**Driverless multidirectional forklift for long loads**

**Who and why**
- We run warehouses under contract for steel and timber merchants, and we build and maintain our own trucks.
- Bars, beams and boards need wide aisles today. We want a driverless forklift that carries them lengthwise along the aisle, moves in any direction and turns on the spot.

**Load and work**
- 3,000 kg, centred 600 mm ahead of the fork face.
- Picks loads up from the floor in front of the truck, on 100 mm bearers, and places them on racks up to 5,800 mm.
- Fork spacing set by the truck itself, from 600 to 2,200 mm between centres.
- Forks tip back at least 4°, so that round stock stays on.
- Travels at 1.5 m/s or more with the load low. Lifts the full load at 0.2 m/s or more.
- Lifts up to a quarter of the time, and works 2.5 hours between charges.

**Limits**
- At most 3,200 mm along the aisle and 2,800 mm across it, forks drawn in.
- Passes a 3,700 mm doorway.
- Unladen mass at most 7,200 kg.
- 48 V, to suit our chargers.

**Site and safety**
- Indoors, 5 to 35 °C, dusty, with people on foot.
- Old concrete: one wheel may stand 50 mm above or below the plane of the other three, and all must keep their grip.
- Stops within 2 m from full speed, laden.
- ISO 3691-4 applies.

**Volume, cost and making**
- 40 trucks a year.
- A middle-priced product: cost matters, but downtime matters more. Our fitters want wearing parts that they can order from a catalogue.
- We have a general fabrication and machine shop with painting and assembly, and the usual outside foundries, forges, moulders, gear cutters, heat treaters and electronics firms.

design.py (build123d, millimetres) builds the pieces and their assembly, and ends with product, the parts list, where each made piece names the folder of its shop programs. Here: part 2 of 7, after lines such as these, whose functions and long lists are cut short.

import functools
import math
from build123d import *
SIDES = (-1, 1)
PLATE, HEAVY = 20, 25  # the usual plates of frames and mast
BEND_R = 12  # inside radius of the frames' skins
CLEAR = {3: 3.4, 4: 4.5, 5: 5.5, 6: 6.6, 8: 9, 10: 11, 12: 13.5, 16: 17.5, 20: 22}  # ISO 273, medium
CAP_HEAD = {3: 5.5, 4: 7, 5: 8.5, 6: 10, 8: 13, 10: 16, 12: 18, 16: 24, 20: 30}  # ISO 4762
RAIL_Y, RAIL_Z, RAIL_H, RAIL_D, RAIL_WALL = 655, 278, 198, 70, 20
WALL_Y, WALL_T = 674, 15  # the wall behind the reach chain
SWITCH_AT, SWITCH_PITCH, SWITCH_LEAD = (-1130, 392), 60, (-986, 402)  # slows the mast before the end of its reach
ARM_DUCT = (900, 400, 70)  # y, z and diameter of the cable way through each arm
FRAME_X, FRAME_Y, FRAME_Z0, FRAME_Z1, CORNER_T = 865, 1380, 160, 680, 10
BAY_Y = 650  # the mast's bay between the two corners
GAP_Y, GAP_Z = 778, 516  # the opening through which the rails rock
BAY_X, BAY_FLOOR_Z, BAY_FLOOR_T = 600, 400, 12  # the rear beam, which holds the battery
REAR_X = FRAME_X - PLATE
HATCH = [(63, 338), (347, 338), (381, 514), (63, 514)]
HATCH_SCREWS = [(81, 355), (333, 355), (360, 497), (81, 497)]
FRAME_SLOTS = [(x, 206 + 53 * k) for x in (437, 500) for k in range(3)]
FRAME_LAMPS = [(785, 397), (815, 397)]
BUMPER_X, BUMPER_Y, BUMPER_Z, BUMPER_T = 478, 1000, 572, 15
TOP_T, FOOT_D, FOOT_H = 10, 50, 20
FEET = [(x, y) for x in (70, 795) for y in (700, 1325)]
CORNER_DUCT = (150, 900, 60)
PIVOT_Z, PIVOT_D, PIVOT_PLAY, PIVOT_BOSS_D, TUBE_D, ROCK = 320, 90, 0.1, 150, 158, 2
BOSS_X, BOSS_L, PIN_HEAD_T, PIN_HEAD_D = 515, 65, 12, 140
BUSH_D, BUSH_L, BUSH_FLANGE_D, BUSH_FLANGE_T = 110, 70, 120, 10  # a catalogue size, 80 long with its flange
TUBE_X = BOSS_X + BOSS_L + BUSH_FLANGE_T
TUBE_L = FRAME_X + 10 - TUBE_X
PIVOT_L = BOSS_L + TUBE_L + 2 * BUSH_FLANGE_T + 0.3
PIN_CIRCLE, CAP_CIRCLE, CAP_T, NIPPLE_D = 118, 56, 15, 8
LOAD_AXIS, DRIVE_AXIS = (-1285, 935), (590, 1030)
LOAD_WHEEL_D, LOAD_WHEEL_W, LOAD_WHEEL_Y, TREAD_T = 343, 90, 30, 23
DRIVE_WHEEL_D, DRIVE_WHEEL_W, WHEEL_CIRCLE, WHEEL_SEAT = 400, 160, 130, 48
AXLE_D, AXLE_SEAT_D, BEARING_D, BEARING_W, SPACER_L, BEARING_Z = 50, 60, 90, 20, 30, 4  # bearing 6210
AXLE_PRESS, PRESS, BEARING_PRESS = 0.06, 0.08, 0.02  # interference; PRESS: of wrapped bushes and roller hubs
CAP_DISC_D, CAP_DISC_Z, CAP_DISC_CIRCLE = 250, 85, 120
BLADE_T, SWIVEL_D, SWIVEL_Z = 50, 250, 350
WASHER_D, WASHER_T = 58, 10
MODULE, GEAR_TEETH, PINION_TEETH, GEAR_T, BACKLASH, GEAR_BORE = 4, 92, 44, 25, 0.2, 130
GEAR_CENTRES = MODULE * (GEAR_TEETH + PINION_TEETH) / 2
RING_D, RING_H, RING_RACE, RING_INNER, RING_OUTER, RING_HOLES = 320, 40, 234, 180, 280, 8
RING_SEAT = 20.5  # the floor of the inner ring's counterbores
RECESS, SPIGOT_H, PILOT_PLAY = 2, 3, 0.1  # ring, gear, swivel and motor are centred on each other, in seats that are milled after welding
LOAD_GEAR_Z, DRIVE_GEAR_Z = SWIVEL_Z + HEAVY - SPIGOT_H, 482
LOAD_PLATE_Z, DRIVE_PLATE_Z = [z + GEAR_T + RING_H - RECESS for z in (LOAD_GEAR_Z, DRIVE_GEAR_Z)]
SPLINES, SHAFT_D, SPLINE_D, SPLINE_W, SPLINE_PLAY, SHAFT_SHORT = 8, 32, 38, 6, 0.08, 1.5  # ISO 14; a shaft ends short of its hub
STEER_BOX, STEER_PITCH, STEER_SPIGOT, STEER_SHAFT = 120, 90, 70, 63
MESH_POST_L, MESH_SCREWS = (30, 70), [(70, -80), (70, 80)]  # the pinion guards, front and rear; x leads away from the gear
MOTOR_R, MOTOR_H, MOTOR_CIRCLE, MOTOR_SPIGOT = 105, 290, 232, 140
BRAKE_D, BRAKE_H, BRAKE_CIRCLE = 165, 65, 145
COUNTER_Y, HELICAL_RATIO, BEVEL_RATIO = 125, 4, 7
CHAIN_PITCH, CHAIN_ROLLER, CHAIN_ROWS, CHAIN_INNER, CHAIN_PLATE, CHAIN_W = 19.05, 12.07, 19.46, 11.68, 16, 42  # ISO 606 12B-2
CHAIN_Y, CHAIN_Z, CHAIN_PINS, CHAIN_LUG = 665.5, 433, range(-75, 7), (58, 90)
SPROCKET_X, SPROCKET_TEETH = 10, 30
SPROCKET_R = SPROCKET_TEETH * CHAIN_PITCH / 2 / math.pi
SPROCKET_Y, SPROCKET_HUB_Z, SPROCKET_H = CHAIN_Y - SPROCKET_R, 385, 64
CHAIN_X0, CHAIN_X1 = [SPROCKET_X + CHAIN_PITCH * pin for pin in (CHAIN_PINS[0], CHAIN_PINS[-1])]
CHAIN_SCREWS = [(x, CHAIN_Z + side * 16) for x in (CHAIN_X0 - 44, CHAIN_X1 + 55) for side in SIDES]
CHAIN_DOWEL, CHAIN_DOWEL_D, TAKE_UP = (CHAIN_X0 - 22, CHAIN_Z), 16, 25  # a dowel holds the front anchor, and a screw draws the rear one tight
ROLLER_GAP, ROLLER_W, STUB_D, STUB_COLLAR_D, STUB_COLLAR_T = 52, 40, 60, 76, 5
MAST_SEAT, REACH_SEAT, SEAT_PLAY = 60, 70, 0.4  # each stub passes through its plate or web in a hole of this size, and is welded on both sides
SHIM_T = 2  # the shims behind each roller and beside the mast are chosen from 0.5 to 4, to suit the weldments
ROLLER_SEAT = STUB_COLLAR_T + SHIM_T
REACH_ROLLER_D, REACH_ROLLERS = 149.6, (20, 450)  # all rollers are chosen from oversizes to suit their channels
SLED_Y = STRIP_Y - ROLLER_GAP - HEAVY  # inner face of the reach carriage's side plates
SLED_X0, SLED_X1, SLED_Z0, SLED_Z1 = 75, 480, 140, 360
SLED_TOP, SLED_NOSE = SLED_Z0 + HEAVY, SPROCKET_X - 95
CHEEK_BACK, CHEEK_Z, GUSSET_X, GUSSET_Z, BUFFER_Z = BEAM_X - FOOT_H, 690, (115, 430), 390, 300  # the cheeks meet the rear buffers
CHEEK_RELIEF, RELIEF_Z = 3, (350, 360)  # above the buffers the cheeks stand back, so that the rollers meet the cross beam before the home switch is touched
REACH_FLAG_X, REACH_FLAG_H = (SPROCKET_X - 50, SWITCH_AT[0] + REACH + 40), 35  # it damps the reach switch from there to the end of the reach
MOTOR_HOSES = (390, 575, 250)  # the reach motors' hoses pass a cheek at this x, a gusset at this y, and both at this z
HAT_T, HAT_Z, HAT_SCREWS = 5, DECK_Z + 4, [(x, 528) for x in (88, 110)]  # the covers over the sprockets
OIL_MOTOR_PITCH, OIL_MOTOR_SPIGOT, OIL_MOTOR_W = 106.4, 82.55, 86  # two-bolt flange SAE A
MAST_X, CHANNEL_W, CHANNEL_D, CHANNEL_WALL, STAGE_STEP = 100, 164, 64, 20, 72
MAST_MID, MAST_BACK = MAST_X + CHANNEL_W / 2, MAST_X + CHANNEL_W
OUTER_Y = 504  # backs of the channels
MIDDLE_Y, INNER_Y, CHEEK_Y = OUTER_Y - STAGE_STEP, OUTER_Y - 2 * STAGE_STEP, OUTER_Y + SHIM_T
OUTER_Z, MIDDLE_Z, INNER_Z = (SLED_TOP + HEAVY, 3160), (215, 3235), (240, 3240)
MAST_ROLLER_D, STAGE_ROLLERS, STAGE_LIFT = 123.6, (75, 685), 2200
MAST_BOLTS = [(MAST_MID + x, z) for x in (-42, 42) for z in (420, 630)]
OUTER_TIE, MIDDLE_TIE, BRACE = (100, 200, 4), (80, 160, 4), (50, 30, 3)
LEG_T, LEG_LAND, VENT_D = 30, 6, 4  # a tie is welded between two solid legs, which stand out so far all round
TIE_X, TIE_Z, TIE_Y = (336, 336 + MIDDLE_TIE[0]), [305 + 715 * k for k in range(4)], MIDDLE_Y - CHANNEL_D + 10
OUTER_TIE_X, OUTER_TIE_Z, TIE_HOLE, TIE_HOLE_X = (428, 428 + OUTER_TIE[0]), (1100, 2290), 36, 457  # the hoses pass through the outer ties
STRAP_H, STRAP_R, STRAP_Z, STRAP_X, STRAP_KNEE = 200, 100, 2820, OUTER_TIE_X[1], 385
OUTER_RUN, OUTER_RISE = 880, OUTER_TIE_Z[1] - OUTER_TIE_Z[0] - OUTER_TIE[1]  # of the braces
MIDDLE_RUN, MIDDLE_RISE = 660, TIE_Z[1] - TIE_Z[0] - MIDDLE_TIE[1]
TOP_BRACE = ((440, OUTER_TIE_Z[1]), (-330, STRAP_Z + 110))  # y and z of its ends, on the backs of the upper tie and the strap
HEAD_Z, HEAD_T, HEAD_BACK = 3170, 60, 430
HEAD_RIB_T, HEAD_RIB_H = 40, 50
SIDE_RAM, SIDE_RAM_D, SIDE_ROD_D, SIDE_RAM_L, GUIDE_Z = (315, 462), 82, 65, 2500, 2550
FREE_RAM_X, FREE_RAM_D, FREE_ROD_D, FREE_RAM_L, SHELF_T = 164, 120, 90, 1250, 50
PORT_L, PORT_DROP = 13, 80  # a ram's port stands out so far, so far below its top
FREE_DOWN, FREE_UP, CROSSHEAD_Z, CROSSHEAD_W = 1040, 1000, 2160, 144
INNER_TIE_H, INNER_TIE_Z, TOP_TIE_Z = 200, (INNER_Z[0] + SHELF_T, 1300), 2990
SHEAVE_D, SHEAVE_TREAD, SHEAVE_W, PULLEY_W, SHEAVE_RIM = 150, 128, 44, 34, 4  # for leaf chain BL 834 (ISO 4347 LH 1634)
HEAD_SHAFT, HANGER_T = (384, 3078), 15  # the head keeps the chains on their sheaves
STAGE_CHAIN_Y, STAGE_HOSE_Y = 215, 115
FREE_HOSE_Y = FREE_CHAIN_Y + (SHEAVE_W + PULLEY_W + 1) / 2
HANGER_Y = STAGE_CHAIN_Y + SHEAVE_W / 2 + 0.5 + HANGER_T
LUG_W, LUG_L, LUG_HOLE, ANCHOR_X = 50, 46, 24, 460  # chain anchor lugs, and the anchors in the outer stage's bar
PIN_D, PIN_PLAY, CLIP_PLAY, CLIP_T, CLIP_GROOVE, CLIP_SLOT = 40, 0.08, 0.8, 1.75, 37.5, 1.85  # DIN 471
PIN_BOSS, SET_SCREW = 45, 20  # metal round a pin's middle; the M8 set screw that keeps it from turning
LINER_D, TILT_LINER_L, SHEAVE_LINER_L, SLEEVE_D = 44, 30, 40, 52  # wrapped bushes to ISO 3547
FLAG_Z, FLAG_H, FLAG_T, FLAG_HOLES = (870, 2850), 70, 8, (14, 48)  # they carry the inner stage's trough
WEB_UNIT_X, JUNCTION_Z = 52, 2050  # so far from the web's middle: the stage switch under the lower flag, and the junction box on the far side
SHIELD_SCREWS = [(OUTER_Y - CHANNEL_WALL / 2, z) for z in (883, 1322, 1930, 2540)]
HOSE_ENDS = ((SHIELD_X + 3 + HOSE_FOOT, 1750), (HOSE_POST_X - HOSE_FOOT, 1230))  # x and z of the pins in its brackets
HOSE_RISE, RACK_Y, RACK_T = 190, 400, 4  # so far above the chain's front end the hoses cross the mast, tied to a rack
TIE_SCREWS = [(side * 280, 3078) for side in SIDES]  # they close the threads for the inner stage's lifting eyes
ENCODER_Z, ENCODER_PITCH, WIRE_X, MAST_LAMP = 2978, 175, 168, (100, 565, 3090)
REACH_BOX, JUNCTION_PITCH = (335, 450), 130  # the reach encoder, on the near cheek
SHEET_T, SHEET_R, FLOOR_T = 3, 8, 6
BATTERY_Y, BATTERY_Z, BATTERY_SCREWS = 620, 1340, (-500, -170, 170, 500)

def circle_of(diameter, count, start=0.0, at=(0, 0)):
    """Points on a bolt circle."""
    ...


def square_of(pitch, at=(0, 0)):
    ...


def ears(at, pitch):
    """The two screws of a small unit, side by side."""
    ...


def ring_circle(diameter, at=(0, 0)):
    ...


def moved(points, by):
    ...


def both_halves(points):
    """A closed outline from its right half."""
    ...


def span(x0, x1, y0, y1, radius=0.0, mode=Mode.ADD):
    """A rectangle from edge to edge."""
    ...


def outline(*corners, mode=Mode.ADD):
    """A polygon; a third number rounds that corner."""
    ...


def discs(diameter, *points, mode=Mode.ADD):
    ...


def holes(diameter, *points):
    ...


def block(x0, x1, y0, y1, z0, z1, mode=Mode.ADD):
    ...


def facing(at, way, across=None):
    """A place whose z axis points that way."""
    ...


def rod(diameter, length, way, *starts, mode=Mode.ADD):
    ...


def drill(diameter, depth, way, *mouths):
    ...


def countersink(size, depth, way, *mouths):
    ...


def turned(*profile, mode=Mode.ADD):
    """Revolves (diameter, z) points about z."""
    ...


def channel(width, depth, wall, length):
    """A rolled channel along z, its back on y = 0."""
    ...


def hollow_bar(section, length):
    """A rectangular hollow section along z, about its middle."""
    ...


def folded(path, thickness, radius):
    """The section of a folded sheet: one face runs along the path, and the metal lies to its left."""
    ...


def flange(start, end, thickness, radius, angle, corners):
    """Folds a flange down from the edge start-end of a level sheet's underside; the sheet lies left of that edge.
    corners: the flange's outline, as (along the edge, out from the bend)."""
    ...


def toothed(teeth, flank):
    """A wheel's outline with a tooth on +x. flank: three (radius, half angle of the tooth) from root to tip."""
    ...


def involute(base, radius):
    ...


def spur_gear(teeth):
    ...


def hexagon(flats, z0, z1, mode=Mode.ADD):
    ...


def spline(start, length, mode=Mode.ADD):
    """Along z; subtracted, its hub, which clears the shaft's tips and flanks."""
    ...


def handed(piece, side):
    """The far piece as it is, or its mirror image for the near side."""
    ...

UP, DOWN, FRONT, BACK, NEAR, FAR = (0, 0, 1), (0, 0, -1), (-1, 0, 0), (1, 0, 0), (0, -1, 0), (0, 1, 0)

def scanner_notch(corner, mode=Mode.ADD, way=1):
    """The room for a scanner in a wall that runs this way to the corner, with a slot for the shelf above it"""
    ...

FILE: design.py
def corner_wall(window):
    with BuildPart() as wall:
        extrude(Pos(0, 0, FRAME_Z0) * folded([(FRAME_X, FRAME_Y), (0, FRAME_Y), (0, BAY_Y)], CORNER_T, BEND_R), FRAME_Z1 - FRAME_Z0, dir=UP)
        block(0, CORNER_T, BAY_Y, GAP_Y, FRAME_Z0, GAP_Z, mode=Mode.SUBTRACT)
        with BuildSketch(Plane.YZ), Locations(ARM_DUCT[:2]):  # the arm's cables rise and fall as the frame rocks
            SlotOverall(ARM_DUCT[2] + 60, ARM_DUCT[2], rotation=90)
        extrude(amount=CORNER_T, mode=Mode.SUBTRACT)
        with BuildSketch(Plane.XZ.offset(-FRAME_Y)):
            outline((98, 368, 25), (316, 368, 25), (340, 484, 25), (98, 484, 25))  # behind the hatch
            discs(8, *HATCH_SCREWS)
            discs(20, *FRAME_LAMPS)
            with Locations(*FRAME_SLOTS):
                SlotOverall(24, 12, rotation=90)
            with Locations((621, 258)):
                SlotOverall(85, 10, rotation=90)
        extrude(amount=CORNER_T, mode=Mode.SUBTRACT)
        if window:
            with BuildSketch(Plane.XZ.offset(-FRAME_Y)):
                scanner_notch(FRAME_X)
                scanner_notch(0, way=-1)
            extrude(amount=CORNER_T + BEND_R, mode=Mode.SUBTRACT)
            with BuildSketch(Plane.YZ):
                scanner_notch(FRAME_Y)
            extrude(amount=CORNER_T, mode=Mode.SUBTRACT)
    return wall.part


def make_near_corner_wall():
    with BuildPart() as wall:
        add(handed(corner_wall(False), -1))
    return wall.part


def make_far_corner_wall():
    return corner_wall(True)


def beam_windows():
    """They lighten both walls of the rear beam, beside the battery."""
    for y in (-460, -155, 155, 460):
        span(y - 125, y + 125, BAY_FLOOR_Z + 40, FRAME_Z1 - 70, 40, Mode.SUBTRACT)


def make_rear_wall():
    with BuildPart() as wall:
        with BuildSketch():
            span(CORNER_T - FRAME_Y, FRAME_Y - CORNER_T, FRAME_Z0, FRAME_Z1)
            scanner_notch(FRAME_Y, Mode.SUBTRACT)
            holes(PIVOT_BOSS_D + 0.6, (0, PIVOT_Z))
            beam_windows()
            for side in SIDES:  # to reach the wheel bolts
                outline(*[(side * (DRIVE_AXIS[1] + y), z, *r) for y, z, *r in ((-190, FRAME_Z0), (190, FRAME_Z0), (150, 400, 50), (-150, 400, 50))], mode=Mode.SUBTRACT)
        extrude(amount=PLATE)
        drill(10, 25, NEAR, *[(y, FRAME_Z1, PLATE / 2) for y in BATTERY_SCREWS])
    return wall.part


def make_beam_wall():
    with BuildPart() as wall:
        with BuildSketch():
            outline(*both_halves([(100, FRAME_Z0 + 40), (GAP_Y, FRAME_Z0 + 140), (GAP_Y, GAP_Z), (BAY_Y, GAP_Z), (BAY_Y, FRAME_Z1)]))  # the cross beam's flange rocks under it
            holes(PIVOT_BOSS_D + 0.6, (0, PIVOT_Z))
            beam_windows()
        extrude(amount=PLATE)
    return wall.part


def make_bay_floor():
    with BuildPart() as floor:
        with BuildSketch():
            span(BAY_X + PLATE, REAR_X, -GAP_Y, GAP_Y)
            for side in SIDES:  # they air the battery from below
                span(BAY_X + PLATE + 55, REAR_X - 55, side * 180, side * 640, 55, Mode.SUBTRACT)
        extrude(amount=BAY_FLOOR_T)
    return floor.part


def make_wheel_house_wall():
    with BuildPart() as wall:
        with BuildSketch():
            span(CORNER_T, REAR_X, FRAME_Z0, DRIVE_PLATE_Z)
            span(110, 440, FRAME_Z0 + 90, DRIVE_PLATE_Z - 110, 70, Mode.SUBTRACT)
        extrude(amount=BAY_FLOOR_T)
    return wall.part


def make_bay_wall():
    with BuildPart() as wall:
        with BuildSketch():
            span(CORNER_T, REAR_X, GAP_Z, FRAME_Z1)
        extrude(amount=CORNER_T)
    return wall.part


def corner_room():
    """The plan of a rear corner, inside its walls."""
    outline((CORNER_T, BAY_Y + CORNER_T), (REAR_X, BAY_Y + CORNER_T), (REAR_X, FRAME_Y - CORNER_T), (CORNER_T, FRAME_Y - CORNER_T, BEND_R + 1))


def drive_plate():
    with BuildPart() as plate:
        with BuildSketch():
            pinion = (DRIVE_AXIS[0] - GEAR_CENTRES, DRIVE_AXIS[1])
            corner_room()
            holes(MOTOR_SPIGOT, DRIVE_AXIS)
            holes(CLEAR[16], *ring_circle(RING_OUTER, DRIVE_AXIS))
            holes(8, *circle_of(MOTOR_CIRCLE, 4, 45, DRIVE_AXIS))
            holes(STEER_SPIGOT, pinion)
            holes(CLEAR[10], *square_of(STEER_PITCH, pinion))
            holes(6, *moved([(-x, y) for x, y in MESH_SCREWS], pinion))
            holes(CORNER_DUCT[2], CORNER_DUCT[:2])
            span(60, 200, 1010, 1300, 40, Mode.SUBTRACT)
        extrude(amount=HEAVY)
        drill(RING_D + PILOT_PLAY, RECESS, UP, (*DRIVE_AXIS, 0))
    return plate.part


def make_near_drive_plate():
    with BuildPart() as plate:
        add(handed(drive_plate(), -1))
    return plate.part


def make_far_drive_plate():
    return drive_plate()


def make_corner_top():
    with BuildPart() as top:
        with BuildSketch():
            corner_room()
            span(105, 760, 735, 1335, 50, Mode.SUBTRACT)
            holes(10, *FEET)
        extrude(amount=TOP_T)
    return top.part


def make_side_bumper():
    with BuildPart() as bumper:
        with BuildSketch():
            outline((BUMPER_X, FRAME_Z1 - 4), (BUMPER_X + 22, BUMPER_Z, 10), (FRAME_X + BUMPER_T, BUMPER_Z), (FRAME_X + BUMPER_T, FRAME_Z1 - 4))
        extrude(amount=BUMPER_T)
    return bumper.part


def make_rear_bumper():
    with BuildPart() as bumper:
        with BuildSketch():
            outline((BUMPER_Y, FRAME_Z1 - 4), (BUMPER_Y + 22, BUMPER_Z, 10), (FRAME_Y, BUMPER_Z), (FRAME_Y, FRAME_Z1 - 4))
        extrude(amount=BUMPER_T)
    return bumper.part


def make_hatch():
    with BuildPart() as hatch:
        with BuildSketch():
            outline(*[(x, z, 12) for x, z in HATCH])
            holes(CLEAR[8], *HATCH_SCREWS)
        extrude(amount=SHEET_T)
    return hatch.part


def make_pivot_tube():
    with BuildPart() as tube:
        front, back = BAY_X + PLATE - TUBE_X, REAR_X - TUBE_X  # its shoulders space the beam's walls
        turned((BUSH_D + 2, 0), (PIVOT_BOSS_D - 2, 0), (PIVOT_BOSS_D, 1), (PIVOT_BOSS_D, front), (TUBE_D, front), (TUBE_D, back), (PIVOT_BOSS_D, back),
               (PIVOT_BOSS_D, TUBE_L - 1), (PIVOT_BOSS_D - 2, TUBE_L), (BUSH_D + 2, TUBE_L), (BUSH_D, TUBE_L - 1), (BUSH_D, 1))
        drill(NIPPLE_D, TUBE_D / 2, FAR, (0, -TUBE_D / 2, TUBE_L / 2))  # grease fills the room between the bushes
    return tube.part


def make_grease_nipple():
    with BuildPart() as nipple:  # DIN 71412 A
        turned((2.5, -5.5), (NIPPLE_D, -5.5), (NIPPLE_D, 0), (6, 0), (6, 3), (4.9, 4.4), (4.9, 5.8), (6.5, 6.8), (6.5, 7.9), (3.2, 10.5), (0, 10.5), (0, 3), (2.5, 3))
        hexagon(9, 0, 3)
    return nipple.part


def make_pivot_bush():
    with BuildPart() as bush:
        seat, bore = BUSH_D + PRESS, PIVOT_D + 0.2  # the bore closes as the bush is pressed in
        turned((PIVOT_D + 2, -BUSH_FLANGE_T), (BUSH_FLANGE_D, -BUSH_FLANGE_T), (BUSH_FLANGE_D, 0), (seat, 0), (seat, BUSH_L - 1), (seat - 2, BUSH_L), (bore, BUSH_L), (bore, 1 - BUSH_FLANGE_T))
    return bush.part


def make_pivot_pin():
    with BuildPart() as pin:
        shank = PIVOT_D - PIVOT_PLAY
        turned((0, -PIN_HEAD_T), (PIN_HEAD_D - 2, -PIN_HEAD_T), (PIN_HEAD_D, 1 - PIN_HEAD_T), (PIN_HEAD_D, 0), (shank, 0), (shank, PIVOT_L - 1), (shank - 2, PIVOT_L), (0, PIVOT_L))
        drill(CLEAR[12], PIN_HEAD_T, UP, *[(x, y, -PIN_HEAD_T) for x, y in circle_of(PIN_CIRCLE, 4, 45)])
        drill(12, 24, DOWN, *[(x, y, PIVOT_L) for x, y in circle_of(CAP_CIRCLE, 4, 45)])
    return pin.part


def make_pivot_cap():
    with BuildPart() as cap:
        with BuildSketch():
            Circle(BUSH_FLANGE_D / 2)
            holes(CLEAR[12], *circle_of(CAP_CIRCLE, 4, 45))
        extrude(amount=CAP_T)
    return cap.part


# ---------------------------------------------------------------- wheel stations


def make_steering_gear():
    with BuildPart() as gear:
        with BuildSketch():
            add(spur_gear(GEAR_TEETH))
            holes(GEAR_BORE, (0, 0))
            holes(CLEAR[16], *ring_circle(RING_INNER))
        extrude(amount=GEAR_T)
    return gear.part


def make_steering_pinion():
    with BuildPart() as pinion:
        extrude(spur_gear(PINION_TEETH), GEAR_T, dir=UP)
        spline(0, GEAR_T, Mode.SUBTRACT)
    return pinion.part


def make_pinion_guard():
    """A tray under the pinion and its mesh, upside down; its walls end a few millimetres from the gear's tips."""
    edge, wall_end, tongue, relief, wall = MODULE * (PINION_TEETH + 2) / 2 + 2, -106, SWIVEL_D / 2 + 5 - GEAR_CENTRES, 4, 57
    with BuildPart() as guard:
        with BuildSketch():
            span(wall_end, edge - relief, -edge, edge)
            span(wall_end, edge, relief - edge, edge - relief)
            span(tongue, 0, 10 - edge, edge - 10, 10)
            holes(STEER_SPIGOT + 4, (0, 0))
            holes(CAP_HEAD[10] + 2, *square_of(STEER_PITCH))  # for the gear motor's screws
            holes(CLEAR[6], *MESH_SCREWS)
        extrude(amount=SHEET_T)
        for start, end in (((wall_end, -edge), (edge - relief, -edge)), ((edge, relief - edge), (edge, edge - relief)), ((edge - relief, edge), (wall_end, edge))):
            length = math.dist(start, end)
            flange(start, end, SHEET_T, SHEET_T, 90, [(0, 0), (length, 0), (length, wall), (0, wall)])
    return guard.part


def make_end_washer():
    with BuildPart() as washer:
        with BuildSketch():
            Circle(WASHER_D / 2)
        extrude(amount=WASHER_T)
        countersink(12, WASHER_T, DOWN, (0, 0, WASHER_T))
    return washer.part


def make_swivel_flange():
    with BuildPart() as disc:
        face, pilot = HEAVY - SPIGOT_H, GEAR_BORE - PILOT_PLAY
        turned((0, 0), (SWIVEL_D, 0), (SWIVEL_D, face), (pilot, face), (pilot, HEAVY), (0, HEAVY))
        drill(16, face, UP, *[(x, y, 0) for x, y in ring_circle(RING_INNER)])
        drill(10, HEAVY, UP, (0, 0, 0))
        drill(CLEAR[10], HEAVY, UP, *[(0, side * 42, 0) for side in SIDES])  # they hold it down for milling
    return disc.part


def make_swivel_blade():
    with BuildPart() as blade:
        with BuildSketch():
            top = SWIVEL_Z - LOAD_WHEEL_D / 2
            outline(*both_halves([(55, -70, 50), (110, top)]))
            holes(AXLE_SEAT_D, (0, 0))
            holes(CLEAR[10], *[(side * 50, 90) for side in SIDES])  # they hold it down for boring
        extrude(amount=BLADE_T)
    return blade.part


def make_wheel_axle():
    with BuildPart() as axle:
        seat, shoulder = AXLE_SEAT_D + AXLE_PRESS, LOAD_WHEEL_Y + BEARING_Z
        end = shoulder + 2 * BEARING_W + SPACER_L - 0.5
        half = [(seat, shoulder - 1), (seat - 2, shoulder), (AXLE_D, shoulder), (AXLE_D, end - 1), (AXLE_D - 2, end), (0, end)]
        turned(*half, *[(d, -z) for d, z in reversed(half)])
        drill(12, 28, DOWN, (0, 0, end))
        drill(12, 28, UP, (0, 0, -end))
    return axle.part


def make_bearing_spacer():
    with BuildPart() as spacer:
        turned((AXLE_D + 1, 0), (AXLE_SEAT_D, 0), (AXLE_SEAT_D, SPACER_L), (AXLE_D + 1, SPACER_L))
    return spacer.part


def make_wheel_disc():
    with BuildPart() as disc:
        with BuildSketch():
            Circle(CAP_DISC_D / 2)
            holes(CLEAR[5], *circle_of(CAP_DISC_CIRCLE, 3))
        extrude(amount=SHEET_T)
    return disc.part


def tyre(diameter, width):
    with BuildPart() as tread:
        turned((diameter - 2 * TREAD_T, 0), (diameter, 2), (diameter, width - 2), (diameter - 2 * TREAD_T, width))
        fillet(tread.edges().filter_by(GeomType.CIRCLE).group_by(SortBy.RADIUS)[-1], 8)
    return tread.part


def make_load_wheel_tyre():
    return tyre(LOAD_WHEEL_D, LOAD_WHEEL_W)


def make_load_wheel_centre():
    with BuildPart() as centre:
        rim, seat, inner, outer = LOAD_WHEEL_D - 2 * TREAD_T, BEARING_D - BEARING_PRESS, BEARING_Z + BEARING_W, BEARING_Z + BEARING_W + SPACER_L
        turned((seat, 0), (135, 0), (145, 35), (rim - 34, 35), (rim - 26, 0), (rim, 0), (rim, LOAD_WHEEL_W), (rim - 22, LOAD_WHEEL_W), (rim - 30, 58), (150, 58), (140, CAP_DISC_Z),
               (seat, CAP_DISC_Z), (seat, outer), (BEARING_D - 10, outer), (BEARING_D - 10, inner), (seat, inner))
        drill(5, 12, DOWN, *[(x, y, CAP_DISC_Z) for x, y in circle_of(CAP_DISC_CIRCLE, 3)])
    return centre.part


def make_drive_wheel_tyre():
    return tyre(DRIVE_WHEEL_D, DRIVE_WHEEL_W)


def make_drive_wheel_centre():
    with BuildPart() as centre:
        rim = DRIVE_WHEEL_D - 2 * TREAD_T
        turned((80, 30), (rim - 40, 30), (rim - 28, 0), (rim, 0), (rim, DRIVE_WHEEL_W), (rim - 24, DRIVE_WHEEL_W), (rim - 40, WHEEL_SEAT), (80, WHEEL_SEAT))
        drill(CLEAR[16], WHEEL_SEAT - 30, UP, *[(x, y, 30) for x, y in circle_of(WHEEL_CIRCLE, 6)])
    return centre.part


def race(diameter, middle, ball, gap):
    """A row of balls, drawn as a ridge on the inner ring that runs in a groove of the outer ring."""
    return [(diameter + gap, middle - ball), (diameter + gap + 2 * ball, middle), (diameter + gap, middle + ball)]


def make_bearing_inner_ring():
    with BuildPart() as ring:
        turned((AXLE_D, 0), (64, 0), (64, 4), (70, 4), *race(70, BEARING_W / 2, 5, 0), (70, BEARING_W - 4), (64, BEARING_W - 4), (64, BEARING_W), (AXLE_D, BEARING_W))
    return ring.part


def make_bearing_outer_ring():
    with BuildPart() as ring:
        turned((BEARING_D, 0), (76, 0), (76, 3), (70.2, 3), *race(70, BEARING_W / 2, 5, 0.2), (70.2, BEARING_W - 3), (76, BEARING_W - 3), (76, BEARING_W), (BEARING_D, BEARING_W))
    return ring.part


def make_slewing_inner_ring():
    with BuildPart() as ring:
        top, pilot = RING_H - 3, GEAR_BORE - PILOT_PLAY
        turned((110, -5), (pilot - 2, -5), (pilot, -4), (pilot, 0), (RING_RACE - 10, 0), *race(RING_RACE - 10, RING_H / 2, 10, 0), (RING_RACE - 10, top), (110, top))
        with Locations(*[(x, y, top) for x, y in ring_circle(RING_INNER)]):
            CounterBoreHole(CLEAR[16] / 2, 13, top - RING_SEAT)
    return ring.part


def make_slewing_outer_ring():
    with BuildPart() as ring:
        turned((RING_D, 3), (RING_RACE - 9.8, 3), *race(RING_RACE - 10, RING_H / 2, 10, 0.2), (RING_RACE - 9.8, RING_H), (RING_D - 1, RING_H), (RING_D, RING_H - 0.5))
        drill(16, RING_H, DOWN, *[(x, y, RING_H) for x, y in ring_circle(RING_OUTER)])
    return ring.part


def motor_shaft(shoulder, length, mode=Mode.ADD):
    """The output shaft of a gear motor, with its thrust collar; subtracted, the room that it runs in."""
    play = 0.1 * (mode == Mode.SUBTRACT)
    turned((0, -70 - play), (60 + play, -70 - play), (60 + play, play - 50), (45 + play, play - 50), (45 + play, shoulder), (0, shoulder), mode=mode)
    if mode == Mode.ADD:
        spline(shoulder, length - SHAFT_SHORT)
        drill(12, 28, DOWN, (0, 0, shoulder + length - SHAFT_SHORT))


def make_steering_motor():
    with BuildPart() as case:
        with BuildSketch():
            RectangleRounded(STEER_BOX, STEER_BOX, 10)
        extrude(amount=-STEER_BOX)
        rod(STEER_SPIGOT - 0.2, STEER_SHAFT - 5, UP, (0, 0, 0))
        rod(100, 185, BACK, (STEER_BOX / 2, 0, -STEER_BOX / 2))  # servo motor
        rod(70, 220, BACK, (STEER_BOX / 2, 0, -STEER_BOX / 2))  # encoder
        rod(24, 68, FAR, (215, 0, -STEER_BOX / 2))  # plug
        motor_shaft(STEER_SHAFT, GEAR_T, Mode.SUBTRACT)
        drill(10, 20, DOWN, *[(x, y, 0) for x, y in square_of(STEER_PITCH)])
    return case.part


def make_steering_shaft():
    with BuildPart() as shaft:
        motor_shaft(STEER_SHAFT, GEAR_T)
    return shaft.part


def make_angle_sensor():
    with BuildPart() as sensor:
        turned((0, -33), (17, -33), (17, 0), (20, 0), (20, HEAVY), (0, HEAVY))
        hexagon(30, HEAVY, HEAVY + 14)
    return sensor.part


def make_angle_magnet():
    with BuildPart() as magnet:
        turned((0, -12), (10, -12), (10, 0), (16, 0), (16, 25), (0, 25))
        hexagon(19, 0, 10)
    return magnet.part


def gearbox_shafts(play=0.0):
    """Profiles of the drive gearbox's input, countershaft and wheel shaft. The gears are drawn to their pitch faces"""
    p = play
    return ([(0, 420 - p), (49 + p, 420 - p), (49 + p, 442 + p), (40 + p, 442 + p), (40 + p, 492), (70, 492), (70, 520), (0, 520)],
            [(0, 265 - p), (20 + p, 265 - p), (28 + p, 298), (30 + p, 298), (30 + p, 420 - p), (199 + p, 420 - p), (199 + p, 442 + p), (0, 442 + p)],
            [(0, 40), (79.8, 40), (79.8, 50), (170, 50), (170, 68), (60 + p, 68), (60 + p, 136), (130, 136), (196 + p, 140), (196 + p, 160 + p), (50 + p, 160 + p), (50 + p, 172 + p), (0, 172 + p)])


def make_gearbox_housing():
    axle = DRIVE_WHEEL_D / 2
    with BuildPart() as housing:
        with BuildSketch(Plane.XZ.offset(-178)):
            discs(220, (0, axle))
            outline(*both_halves([(95, axle), (70, 410)]))
        extrude(amount=90)
        rod(150, 20, FAR, (0, 68.2, axle))
        with BuildSketch(Plane.XY.offset(410)):
            discs(220, (0, COUNTER_Y))
            Circle(SWIVEL_D / 2)
        extrude(amount=42)
        pilot, top = GEAR_BORE - PILOT_PLAY, DRIVE_GEAR_Z + SPIGOT_H
        turned((0, 452), (SWIVEL_D, 452), (SWIVEL_D, DRIVE_GEAR_Z), (pilot, DRIVE_GEAR_Z), (pilot, top - 1), (pilot - 2, top), (0, top))
        drill(202, 54, FAR, (0, 106, axle))  # oil bath
        for profile, place in zip(gearbox_shafts(0.1), (Location(), Pos(0, COUNTER_Y), facing((0, 0, axle), FAR))):
            add(place * Solid.revolve(Face(Wire.make_polygon([(d / 2, 0, z) for d, z in profile])), 360, Axis.Z), mode=Mode.SUBTRACT)
        drill(20, 22, UP, (0, COUNTER_Y - 100, 420))  # where the helical gears mesh
        drill(16, 25, DOWN, *[(x, y, DRIVE_GEAR_Z) for x, y in ring_circle(RING_INNER)])
    return housing.part


def make_gearbox_input():
    with BuildPart() as shaft:  # its head is a flexible coupling
        turned(*gearbox_shafts()[0])
        turned((0, 470), (25, 470), (25, 518.5), (28, 520), (0, 520), mode=Mode.SUBTRACT)
        block(0, 15.8, -4, 4, 475, 520, mode=Mode.SUBTRACT)
    return shaft.part


def make_gearbox_countershaft():
    with BuildPart() as shaft:
        turned(*gearbox_shafts()[1])
    return shaft.part


def make_gearbox_wheel_shaft():
    with BuildPart() as shaft:
        turned(*gearbox_shafts()[2])
        drill(16, 18, UP, *[(x, y, 50) for x, y in circle_of(WHEEL_CIRCLE, 6)])
    return shaft.part


def make_traction_stator():
    with BuildPart() as stator:
        turned((35.1, -8), (MOTOR_SPIGOT - 2, -8), (MOTOR_SPIGOT - PILOT_PLAY, -7), (MOTOR_SPIGOT - PILOT_PLAY, 0), (252, 0), (252, 15), (2 * MOTOR_R, 15), (2 * MOTOR_R, MOTOR_H - 30), (2 * MOTOR_R - 30, MOTOR_H),
               (35.1, MOTOR_H), (35.1, 260), (124, 260), (124, 30), (35.1, 30))
        block(-MOTOR_R - 25, 20 - MOTOR_R, -50, 50, 170, 250)  # terminal box
        drill(CLEAR[8], 15, UP, *[(x, y, 0) for x, y in circle_of(MOTOR_CIRCLE, 4, 45)])
        drill(8, 20, DOWN, *[(x, y, MOTOR_H) for x, y in circle_of(BRAKE_CIRCLE, 3)])
    return stator.part


def make_traction_rotor():
    with BuildPart() as rotor:
        turned((0, -98), (23, -98), (25, -97), (25, -45), (35, -45), (35, 30.1), (60, 30.1), (60, 45), (123, 45), (123, 245), (60, 245), (60, 259.9), (35, 259.9), (35, MOTOR_H), (25, MOTOR_H), (25, MOTOR_H + 30), (0, MOTOR_H + 30))
        block(0, 15.5, -4, 4, -92, -55)  # keys, DIN 6885
        block(0, 15.5, -4, 4, MOTOR_H + 2, MOTOR_H + 24)
    return rotor.part


def make_brake_body():
    with BuildPart() as body:
        turned((46, 10.3), (BRAKE_D, 10.3), (BRAKE_D, BRAKE_H), (46, BRAKE_H))
        rod(14, 10.3, UP, *[(x, y, 0) for x, y in circle_of(BRAKE_CIRCLE, 3)])
        drill(CLEAR[8], BRAKE_H, UP, *[(x, y, 0) for x, y in circle_of(BRAKE_CIRCLE, 3)])
    return body.part


def make_brake_disc():
    with BuildPart() as disc:
        turned((25, 0.1), (126, 0.1), (126, 10.1), (42, 10.1), (42, 25), (25, 25))
        block(0, 15.8, -4, 4, 0, 25, mode=Mode.SUBTRACT)
    return disc.part


# ---------------------------------------------------------------- reach carriage


def make_sled_base():
    with BuildPart() as base:
        with BuildSketch():
            span(SLED_X0, SLED_X1, -SLED_Y, SLED_Y)
            span(170, 380, -330, 330, 60, Mode.SUBTRACT)
            holes(40, *[(SIDE_RAM[0], side * SIDE_RAM[1]) for side in SIDES])
        extrude(amount=HEAVY)
    return base.part


def make_sled_side():
    with BuildPart() as plate:
        with BuildSketch():
            outline((SLED_NOSE, RAIL_Z, 30), (REACH_ROLLERS[0], SLED_Z0), (SLED_X1, SLED_Z0), (CHEEK_BACK + 5, RAIL_Z - 50, 30), (CHEEK_BACK + 5, SLED_Z1, 30), (SLED_NOSE, SLED_Z1))
            holes(REACH_SEAT, *[(x, RAIL_Z) for x in REACH_ROLLERS])
        extrude(amount=HEAVY)
    return plate.part


def make_reach_flag():
    with BuildPart() as flag:
        with BuildSketch():
            outline((REACH_FLAG_X[0], SLED_Z1), (REACH_FLAG_X[1], SLED_Z1), *[(x, SLED_Z1 + REACH_FLAG_H, 5) for x in REACH_FLAG_X[::-1]])
        extrude(amount=SHEET_T)
    return flag.part


def make_sled_cheek():
    with BuildPart() as cheek:
        with BuildSketch():
            outline((SLED_X0, SLED_TOP), (CHEEK_BACK, SLED_TOP), (CHEEK_BACK, RELIEF_Z[0]), (CHEEK_BACK - CHEEK_RELIEF, RELIEF_Z[1]), (CHEEK_BACK - CHEEK_RELIEF, 480, 30),
                    (MAST_BACK + 20, CHEEK_Z, 30), (SLED_X0, CHEEK_Z, 15))
            span(SPROCKET_X, MAST_X + 6, CHAIN_Z - 28, CHAIN_Z + 28, 12, Mode.SUBTRACT)  # clears the sprocket
            holes(CLEAR[20], *MAST_BOLTS)
            holes(6, *ears(REACH_BOX, JUNCTION_PITCH), *HAT_SCREWS)
            holes(50, MOTOR_HOSES[::2])
        extrude(amount=HEAVY)
    return cheek.part


def make_sled_gusset():
    with BuildPart() as gusset:
        with BuildSketch():
            outline((CHEEK_Y + HEAVY, SLED_TOP), (SLED_Y, SLED_TOP), (SLED_Y, SLED_Z1), (CHEEK_Y + HEAVY + 20, GUSSET_Z), (CHEEK_Y + HEAVY, GUSSET_Z))
            holes(40, MOTOR_HOSES[1:])
        extrude(amount=HEAVY)
    return gusset.part


def make_sled_back():
    with BuildPart() as back:
        with BuildSketch():
            span(-CHEEK_Y, CHEEK_Y, SLED_TOP, 400)
            for side in SIDES:
                span(side * 50, side * 370, SLED_TOP + 70, 345, 50, Mode.SUBTRACT)
        extrude(amount=PLATE)
    return back.part


def make_mast_shim():
    with BuildPart() as shim:
        with BuildSketch():
            span(MAST_X + 10, MAST_BACK - 10, MAST_BOLTS[0][1] - 40, MAST_BOLTS[1][1] + 40, 5)
            holes(CLEAR[20], *MAST_BOLTS)
        extrude(amount=SHIM_T)
    return shim.part


def make_reach_motor_plate():
    with BuildPart() as plate:
        with BuildSketch():
            span(SLED_NOSE, GUSSET_X[0], CHEEK_Y + HEAVY, SLED_Y)
            seat = OIL_MOTOR_SPIGOT + 0.45  # open toward the bay: the motor slides in sideways, until its sprocket meshes
            holes(seat, (SPROCKET_X, SPROCKET_Y))
            outline(*moved([(seat / 2, 0), (-seat / 2, 0), (-seat / 2, -5), (-seat / 2 - 20, -65), (seat / 2, -65)], (SPROCKET_X, SPROCKET_Y)), mode=Mode.SUBTRACT)
            holes(12, *[(SPROCKET_X + side * OIL_MOTOR_PITCH / 2, SPROCKET_Y) for side in SIDES])
        extrude(amount=PLATE)
    return plate.part


def sprocket_cover():
    """It glides over the deck, and its lug is screwed to the cheek."""
    y, (x0, x1) = CHEEK_Y + HEAVY, (SLED_X0 + 3, HAT_SCREWS[1][0] + 10)
    front, inner, outer = SPROCKET_X - 160, SPROCKET_Y - SPROCKET_R - 12, BAY_Y - 5
    with BuildPart() as cover:
        with BuildSketch(Plane.XY.offset(HAT_Z)):
            outline((front, inner, 40), (x0 - 8, inner, 20), (x0 - 8, y + 3 * HAT_T), (x1, y + 3 * HAT_T), (x1, outer, 10), (-8, outer), (-8, outer + 55, 10), (front, outer + 55, 40))
        extrude(amount=HAT_T)
        extrude(Plane.YZ.offset(x0) * folded([(y, HAT_SCREWS[0][1] + 12), (y, HAT_Z), (outer - 15, HAT_Z)], HAT_T, HAT_T), x1 - x0, dir=BACK)
        drill(CLEAR[6], HAT_T, FAR, *[(x, y, z) for x, z in HAT_SCREWS])
    return cover.part


def make_near_sprocket_cover():
    with BuildPart() as cover:
        add(handed(sprocket_cover(), -1))
    return cover.part


def make_far_sprocket_cover():
    return sprocket_cover()


def make_reach_motor():
    with BuildPart() as case:
        with BuildSketch():
            SlotOverall(OIL_MOTOR_PITCH + 26, 50)
        extrude(amount=-16)
        with BuildSketch():
            RectangleRounded(OIL_MOTOR_W, 96, 20)
        extrude(amount=-215)  # with the brake at its foot
        rod(OIL_MOTOR_SPIGOT, 6, UP, (0, 0, 0))
        rod(60, PLATE + 5, UP, (0, 0, 0))
        drill(21, 2, FRONT, *[(OIL_MOTOR_W / 2, 0, z) for z in (-75, -105)])  # ports G 1/2
        motor_shaft(SPROCKET_HUB_Z - SLED_Z1 + PLATE, SPROCKET_H, Mode.SUBTRACT)
        drill(CLEAR[12], 16, DOWN, *[(side * OIL_MOTOR_PITCH / 2, 0, 0) for side in SIDES])
    return case.part


def make_reach_shaft():
    with BuildPart() as shaft:
        motor_shaft(SPROCKET_HUB_Z - SLED_Z1 + PLATE, SPROCKET_H)
    return shaft.part


def make_reach_sprocket():
    gap, half, tooth = (CHAIN_ROLLER / 2 + 0.2) / SPROCKET_R, math.pi / SPROCKET_TEETH, CHAIN_INNER - 1
    flank = [(r, math.degrees(half - gap - involute(SPROCKET_R, r))) for r in (SPROCKET_R - 6.4, SPROCKET_R + 0.5, SPROCKET_R + 6.5)]
    with BuildPart() as sprocket:
        rod(90, SPROCKET_H, UP, (0, 0, 0))
        for side in SIDES:
            extrude(Pos(0, 0, CHAIN_Z - SPROCKET_HUB_Z + (side * CHAIN_ROWS - tooth) / 2) * toothed(SPROCKET_TEETH, flank), tooth, dir=UP)
        spline(0, SPROCKET_H, Mode.SUBTRACT)
    return sprocket.part

def make_reach_chain():
    """Stretched along x, its pins along z; the wall lies on +y. The links are drawn as three strips"""
    pins = [SPROCKET_X + CHAIN_PITCH * k for k in CHAIN_PINS]
    wall, inner = WALL_Y - CHAIN_Y, (CHAIN_ROWS + CHAIN_INNER) / 2
    with BuildPart() as chain:
        with BuildSketch() as links:
            span(pins[0], pins[-1], -5.5, 5.5)
            with Locations(*[((a + b) / 2, 0) for a, b in zip(pins[::2], pins[1::2])]):
                SlotCenterToCenter(CHAIN_PITCH, CHAIN_PLATE)
        for z0, z1 in ((-CHAIN_W / 2, -inner), (inner - CHAIN_ROWS, CHAIN_ROWS - inner), (inner, CHAIN_W / 2)):
            extrude(Pos(0, 0, z0) * links.sketch, z1 - z0)
        rod(CHAIN_ROLLER, 2 * inner, UP, *[(x, 0, -inner) for x in pins])
        for x, way, length in zip((CHAIN_X0, CHAIN_X1), SIDES, CHAIN_LUG):  # end anchors
            block(x + way * 3, x + way * length, -wall, wall, -27, 27)
        rod(CHAIN_DOWEL_D - PILOT_PLAY, WALL_T - 2, FAR, (CHAIN_DOWEL[0], wall, 0))
        with BuildSketch(Plane.XZ):
            discs(CLEAR[10], *moved(CHAIN_SCREWS[:2], (0, -CHAIN_Z)))
            with Locations(*moved(CHAIN_SCREWS[2:], (-TAKE_UP / 2, -CHAIN_Z))):
                SlotCenterToCenter(TAKE_UP, CLEAR[10])
        extrude(amount=wall, both=True, mode=Mode.SUBTRACT)
        drill(10, 55, FRONT, (CHAIN_X1 + CHAIN_LUG[1], 0, 0))
    return chain.part


def roller_stub(seat, length, groove):
    """Its spigot fills the hole. The collar has a fillet weld, and the groove at the spigot's end is welded full and ground flush."""
    spigot, end = seat - SEAT_PLAY, ROLLER_SEAT + ROLLER_W - 6
    with BuildPart() as stub:
        turned((0, -length), (spigot - 2 * groove, -length), (spigot, groove - length), (spigot, 0), (STUB_COLLAR_D, 0), (STUB_COLLAR_D, STUB_COLLAR_T),
               (STUB_D + PRESS, STUB_COLLAR_T), (STUB_D + PRESS, end - 1), (STUB_D - 2, end), (0, end))
    return stub.part


def make_roller_stub():
    return roller_stub(MAST_SEAT, CHANNEL_WALL, 3)  # in a channel its end is part of the next stage's thrust track


def make_reach_roller_stub():
    return roller_stub(REACH_SEAT, HEAVY, 12)


def make_roller_shim():
    with BuildPart() as ring:  # DIN 988
        turned((STUB_D + 0.3, 0), (75, 0), (75, SHIM_T), (STUB_D + 0.3, SHIM_T))
    return ring.part


def roller_hub():
    with BuildPart() as hub:  # the side-thrust roller is drawn as a nose
        face = ROLLER_GAP - ROLLER_SEAT - 0.4
        turned((STUB_D, 0), (86, 0), *race(86, ROLLER_W / 2, 8, 0), (86, ROLLER_W), (44, ROLLER_W), (34, face), (0, face), (0, ROLLER_W - 3), (STUB_D, ROLLER_W - 3))
    return hub.part


def make_reach_roller_hub():
    return roller_hub()


def make_mast_roller_hub():
    return roller_hub()


def roller_ring(diameter):
    with BuildPart() as ring:
        turned((diameter - 4, 0), (86.2, 0), *race(86, ROLLER_W / 2, 8, 0.2), (86.2, ROLLER_W), (diameter - 4, ROLLER_W), (diameter, ROLLER_W - 2), (diameter, 2))
    return ring.part


def make_reach_roller():
    return roller_ring(REACH_ROLLER_D)


def make_mast_roller():
    return roller_ring(MAST_ROLLER_D)


# ---------------------------------------------------------------- mast


def make_outer_channel():
    z0, z1 = OUTER_Z
    with BuildPart() as upright:
        channel(CHANNEL_W, CHANNEL_D, CHANNEL_WALL, z1 - z0)
        drill(20, CHANNEL_WALL, FAR, *[(x - MAST_MID, 0, z - z0) for x, z in MAST_BOLTS])
        for x, z, pitch in ((0, ENCODER_Z, ENCODER_PITCH), (-WEB_UNIT_X, JUNCTION_Z, JUNCTION_PITCH), (-WEB_UNIT_X, FLAG_Z[0], SWITCH_PITCH)):
            drill(6, 13, FAR, *[(x, 0, z - z0 + side * pitch / 2) for side in SIDES])
        drill(6, 14, FRONT, *[(CHANNEL_W / 2, OUTER_Y - y, z - z0) for y, z in SHIELD_SCREWS])
    return upright.part


def make_middle_channel():
    with BuildPart() as upright:
        channel(CHANNEL_W, CHANNEL_D, CHANNEL_WALL, MIDDLE_Z[1] - MIDDLE_Z[0])
        drill(MAST_SEAT, CHANNEL_WALL, FAR, *[(0, 0, z) for z in STAGE_ROLLERS])
    return upright.part


def make_inner_channel():
    with BuildPart() as upright:
        channel(CHANNEL_W, CHANNEL_D, CHANNEL_WALL, INNER_Z[1] - INNER_Z[0])
        drill(MAST_SEAT, CHANNEL_WALL, FAR, *[(0, 0, z) for z in STAGE_ROLLERS])
        drill(8, 15, BACK, *[(-CHANNEL_W / 2, y, z - INNER_Z[0]) for z in FLAG_Z for y in FLAG_HOLES])
    return upright.part


def make_mast_foot():
    with BuildPart() as foot:
        with BuildSketch():
            span(MAST_X - 10, SLED_X1 - PLATE, 2 - OUTER_Y, OUTER_Y - 2, 15)  # the load's moment pushes it against the sled's back
            span(170, 380, -330, 330, 60, Mode.SUBTRACT)
            holes(CLEAR[16], *[(SIDE_RAM[0], side * SIDE_RAM[1]) for side in SIDES])
        extrude(amount=HEAVY)
    return foot.part


def strap_path():
    y = OUTER_Y + LEG_T
    half = [(MAST_MID + 18, -y), (STRAP_KNEE, -y), (STRAP_X, STRAP_X - STRAP_KNEE - y)]
    return [*half, *[(x, -y) for x, y in reversed(half)]]


def make_mast_strap():
    with BuildPart() as strap:
        extrude(folded(strap_path(), LEG_T, STRAP_R), STRAP_H, dir=UP)
    return strap.part


def make_anchor_bar():
    """Inside the top strap, from knee to knee: it takes the pull of both stage chains."""
    front, back = OUTER_TIE_X[0], STRAP_X - LEG_T
    slant = STRAP_KNEE + OUTER_Y + LEG_T * (1 - math.sqrt(2))  # x + y along the strap's slanting inner face
    with BuildPart() as bar:
        with BuildSketch():
            outline((front, front - slant), (back, back - slant, STRAP_R), (back, slant - back, STRAP_R), (front, slant - front))
            holes(CLEAR[20], *[(ANCHOR_X, side * STAGE_CHAIN_Y) for side in SIDES])
            with Locations(*[(HEAD_SHAFT[0] + SHEAVE_TREAD / 2 + 6, side * STAGE_HOSE_Y) for side in SIDES]):  # for the hoses
                SlotOverall(46, 26, rotation=90, mode=Mode.SUBTRACT)
        extrude(amount=HEAVY)
    return bar.part


def make_outer_tie():
    depth, height, _ = OUTER_TIE
    with BuildPart() as tie:
        hollow_bar(OUTER_TIE, 2 * OUTER_Y)
        drill(TIE_HOLE, height, FAR, *[(TIE_HOLE_X - OUTER_TIE_X[0] - depth / 2, -height / 2, side * STAGE_HOSE_Y) for side in SIDES])
    return tie.part


def tie_leg(front, root, tie_x, height):
    """From the channel, where it is as high as root, to the end of a tie."""
    back, half = tie_x[1] + LEG_LAND, height / 2 + LEG_LAND
    edge = [(front, root / 2), (tie_x[0] - LEG_LAND, half), (back, half, 12)]
    with BuildPart() as leg:
        with BuildSketch():
            outline(*edge, *[(x, -z, *r) for x, z, *r in reversed(edge)])
        extrude(amount=LEG_T)
    return leg.part


def make_outer_tie_leg():
    return tie_leg(MAST_MID + 23, 170, OUTER_TIE_X, OUTER_TIE[1])


def make_middle_tie_leg():
    return tie_leg(MAST_BACK, 150, TIE_X, MIDDLE_TIE[1])


def brace(run, rise):
    """Along z, from one tie to the next; both ends are mitred to lie flat on them."""
    length, level_way = math.hypot(run, rise), Vector(-run, 0, rise)
    with BuildPart() as bar:
        hollow_bar(BRACE, length + 2 * BRACE[0])
        for end, keep in zip(SIDES, (Keep.TOP, Keep.BOTTOM)):
            split(bisect_by=Plane((0, 0, end * length / 2), z_dir=level_way), keep=keep)
        drill(VENT_D, BRACE[2], FAR, (0, -BRACE[1] / 2, 0))
    return bar.part


def make_outer_brace():
    return brace(OUTER_RUN, OUTER_RISE)


def make_middle_brace():
    return brace(MIDDLE_RUN, MIDDLE_RISE)


def make_top_brace():
    with BuildPart() as bar:
        hollow_bar(BRACE, round(math.dist(*TOP_BRACE), -1))
    return bar.part


def make_hose_rack():
    """It hangs under the upper tie, and keeps the hoses off the middle stage as that goes by."""
    top, z = OUTER_TIE_Z[1] - OUTER_TIE[1] / 2, HOSE_ENDS[0][1] + HOSE_RISE
    with BuildPart() as rack:
        with BuildSketch():
            outline(*both_halves([(RACK_Y, z - 40, 20), (RACK_Y, top), (RACK_Y - 40, top), (RACK_Y - 40, z + 40, 20)]))
            with Locations((0, z)), GridLocations(RACK_Y / 2 - 20, 50, 5, 2):  # for the ties
                Circle(5, mode=Mode.SUBTRACT)
        extrude(amount=RACK_T)
    return rack.part


def make_stage_stop():
    with BuildPart() as stop:
        with BuildSketch():
            half = CHANNEL_W / 2 - CHANNEL_WALL - 0.5
            span(-half, half, CHANNEL_WALL, CHANNEL_D - 2, 3)
        extrude(amount=HEAVY)
    return stop.part


def make_ram_guide():
    with BuildPart() as guide:
        with BuildSketch():
            x, y = SIDE_RAM
            outline((MAST_BACK, OUTER_Y - CHANNEL_D), (MAST_BACK + 8, OUTER_Y - CHANNEL_D), (MAST_BACK + 8, y - 50, 6), (x + 50, y - 50, 30), (x + 50, y + 50, 30), (MAST_BACK, y + 50))
            holes(SIDE_RAM_D + 1, SIDE_RAM)
        extrude(amount=12)
    return guide.part


def make_anchor_lug():
    with BuildPart() as lug:
        with BuildSketch():
            outline((0, -LUG_W / 2), (LUG_L, -LUG_W / 2, 15), (LUG_L, LUG_W / 2, 15), (0, LUG_W / 2))
            holes(CLEAR[20], (LUG_HOLE, 0))
        extrude(amount=HEAVY)
    return lug.part


def make_middle_tie():
    with BuildPart() as tie:
        hollow_bar(MIDDLE_TIE, 2 * TIE_Y)
        drill(VENT_D, MIDDLE_TIE[2], FAR, (0, -MIDDLE_TIE[1] / 2, 0))
    return tie.part


def make_middle_head():
    y0, y1, back = MIDDLE_Y - CHANNEL_D, OUTER_Y, HEAD_BACK
    half = [(TIE_X[0], y0, 30), (MAST_BACK + 0.5, y0), (MAST_BACK + 0.5, MIDDLE_Y), (MAST_X + 4, MIDDLE_Y), (MAST_X + 4, y1), (back - 25, y1), (back, y1 - 50)]
    with BuildPart() as head:
        with BuildSketch():
            outline(*half, *[(x, -y, *r) for x, y, *r in reversed(half)])
            holes(CLEAR[16], *[(SIDE_RAM[0], side * SIDE_RAM[1]) for side in SIDES])
        extrude(amount=HEAD_T)
        drill(6, 14, NEAR, (WIRE_X, y1, HEAD_T / 2))
    return head.part


def make_head_rib():
    with BuildPart() as rib:
        with BuildSketch():
            end = SIDE_RAM[1] - 15
            outline(*both_halves([(end, 0), (end, 8), (HANGER_Y, HEAD_RIB_H, 200)]))
        extrude(amount=HEAD_RIB_T)
    return rib.part


def make_sheave_hanger():
    with BuildPart() as hanger:
        with BuildSketch():
            top = HEAD_Z - HEAD_SHAFT[1]
            outline(*both_halves([(PIN_BOSS, -PIN_BOSS, 38), (PIN_BOSS, top)]))
            holes(PIN_D, (0, 0))
        extrude(amount=HANGER_T)
        drill(8, PIN_BOSS, FRONT, (PIN_BOSS, 0, HANGER_T / 2))
    return hanger.part


def make_top_tie():
    z0, z1 = TOP_TIE_Z, INNER_Z[1]
    with BuildPart() as tie:
        with BuildSketch():
            outline(*both_halves([(INNER_Y - CHANNEL_D, z0 + 110, 105), (INNER_Y - CHANNEL_D, z0), (INNER_Y - 12, z0), (INNER_Y - 12, z1)]))
            holes(8, *TIE_SCREWS)
        extrude(amount=PLATE)
    return tie.part


def make_inner_tie():
    with BuildPart() as tie:
        with BuildSketch():
            span(12 - INNER_Y, INNER_Y - 12, 0, INNER_TIE_H, 10)
        extrude(amount=PLATE)
    return tie.part


def make_ram_shelf():
    with BuildPart() as shelf:
        with BuildSketch():
            half = [(FREE_RAM_X - 60, 55, 20), (MAST_BACK, 150), (MAST_BACK, INNER_Y - 30), (TIE_X[0] - 7, INNER_Y - 30, 10)]  # its back bridges the channels
            outline(*half, *[(x, -y, *r) for x, y, *r in reversed(half)])
            holes(CLEAR[16], (FREE_RAM_X, 0))
        extrude(amount=SHELF_T)
    return shelf.part


def make_ram_collar():
    with BuildPart() as collar:
        with BuildSketch():
            discs(FREE_RAM_D + 28, (FREE_RAM_X, 0))
            span(FREE_RAM_X, MAST_BACK, -60, 60)
            holes(FREE_RAM_D + 1, (FREE_RAM_X, 0))
        extrude(amount=12)
    return collar.part


def ram_barrel(tube, plunger, length):
    """Standing on z = 0, tapped M16 below, its port near the top."""
    with BuildPart() as barrel:
        turned((0, 0), (tube - 4, 0), (tube, 2), (tube, length), (plunger + 0.1, length), (plunger + 0.1, length - 60), (plunger + 6.1, length - 60), (plunger + 6.1, 40), (0, 40))
        rod(26, PORT_L + 3, BACK, (tube / 2 - 3, 0, length - PORT_DROP))  # with its hose-burst valve
        drill(16, 30, UP, (0, 0, 0))
    return barrel.part


def make_side_ram_barrel():
    return ram_barrel(SIDE_RAM_D, SIDE_ROD_D, SIDE_RAM_L)


def make_side_ram_plunger():
    with BuildPart() as plunger:
        collar, top = SIDE_RAM_L - 60 - STAGE_LIFT, HEAD_Z - OUTER_Z[0]
        turned((0, 40), (SIDE_ROD_D + 6, 40), (SIDE_ROD_D + 6, collar), (SIDE_ROD_D, collar), (SIDE_ROD_D, top), (0, top))
        drill(16, 30, DOWN, (0, 0, top))
    return plunger.part


def make_free_ram_barrel():
    return ram_barrel(FREE_RAM_D, FREE_ROD_D, FREE_RAM_L)


def make_free_ram_plunger():
    with BuildPart() as plunger:
        foot, collar, eye = 40 + FREE_DOWN / 2, FREE_RAM_L - 60 - FREE_UP / 2, CROSSHEAD_Z - INNER_Z[0] - SHELF_T
        turned((0, foot), (FREE_ROD_D + 6, foot), (FREE_ROD_D + 6, collar), (FREE_ROD_D, collar), (FREE_ROD_D, eye), (0, eye))
        rod(FREE_ROD_D + 10, CROSSHEAD_W, FAR, (0, -CROSSHEAD_W / 2, eye))
        keeper, wide = eye + SHEAVE_D / 2 + 17, FREE_HOSE_Y + PULLEY_W / 2  # it keeps chains and hoses on their sheaves
        block(-15, 15, -30, 30, eye, keeper)
        block(-25, 25, -wide, wide, keeper, keeper + 8)
        drill(PIN_D, CROSSHEAD_W, FAR, (0, -CROSSHEAD_W / 2, eye))
    return plunger.part


def sheave(bore, width):
    with BuildPart() as wheel:
        far = width - SHEAVE_RIM
        turned((bore + 2, 0), (SHEAVE_D, 0), (SHEAVE_D, SHEAVE_RIM), (SHEAVE_TREAD, SHEAVE_RIM), (SHEAVE_TREAD, far), (SHEAVE_D, far), (SHEAVE_D, width), (bore, width), (bore, 1))
    return wheel.part


def make_chain_sheave():
    return sheave(LINER_D, SHEAVE_W)


def make_hose_pulley():
    return sheave(PIN_D + 0.2, PULLEY_W)


def shaft_sleeve(length):
    with BuildPart() as sleeve:
        turned((PIN_D + 1, 0), (SLEEVE_D, 0), (SLEEVE_D, length), (PIN_D + 1, length))
    return sleeve.part


def make_short_sleeve():
    return shaft_sleeve(STAGE_CHAIN_Y - STAGE_HOSE_Y - (SHEAVE_W + PULLEY_W) / 2 - 1)


def make_long_sleeve():
    return shaft_sleeve(2 * STAGE_HOSE_Y - PULLEY_W - 1)


def liner(length):
    with BuildPart() as bush:
        turned((PIN_D, 0), (LINER_D - 0.7, 0), (LINER_D + PRESS, 1), (LINER_D + PRESS, length - 1), (LINER_D - 0.7, length), (PIN_D, length))
    return bush.part


def make_sheave_liner():
    return liner(SHEAVE_LINER_L)


def make_tilt_liner():
    return liner(TILT_LINER_L)
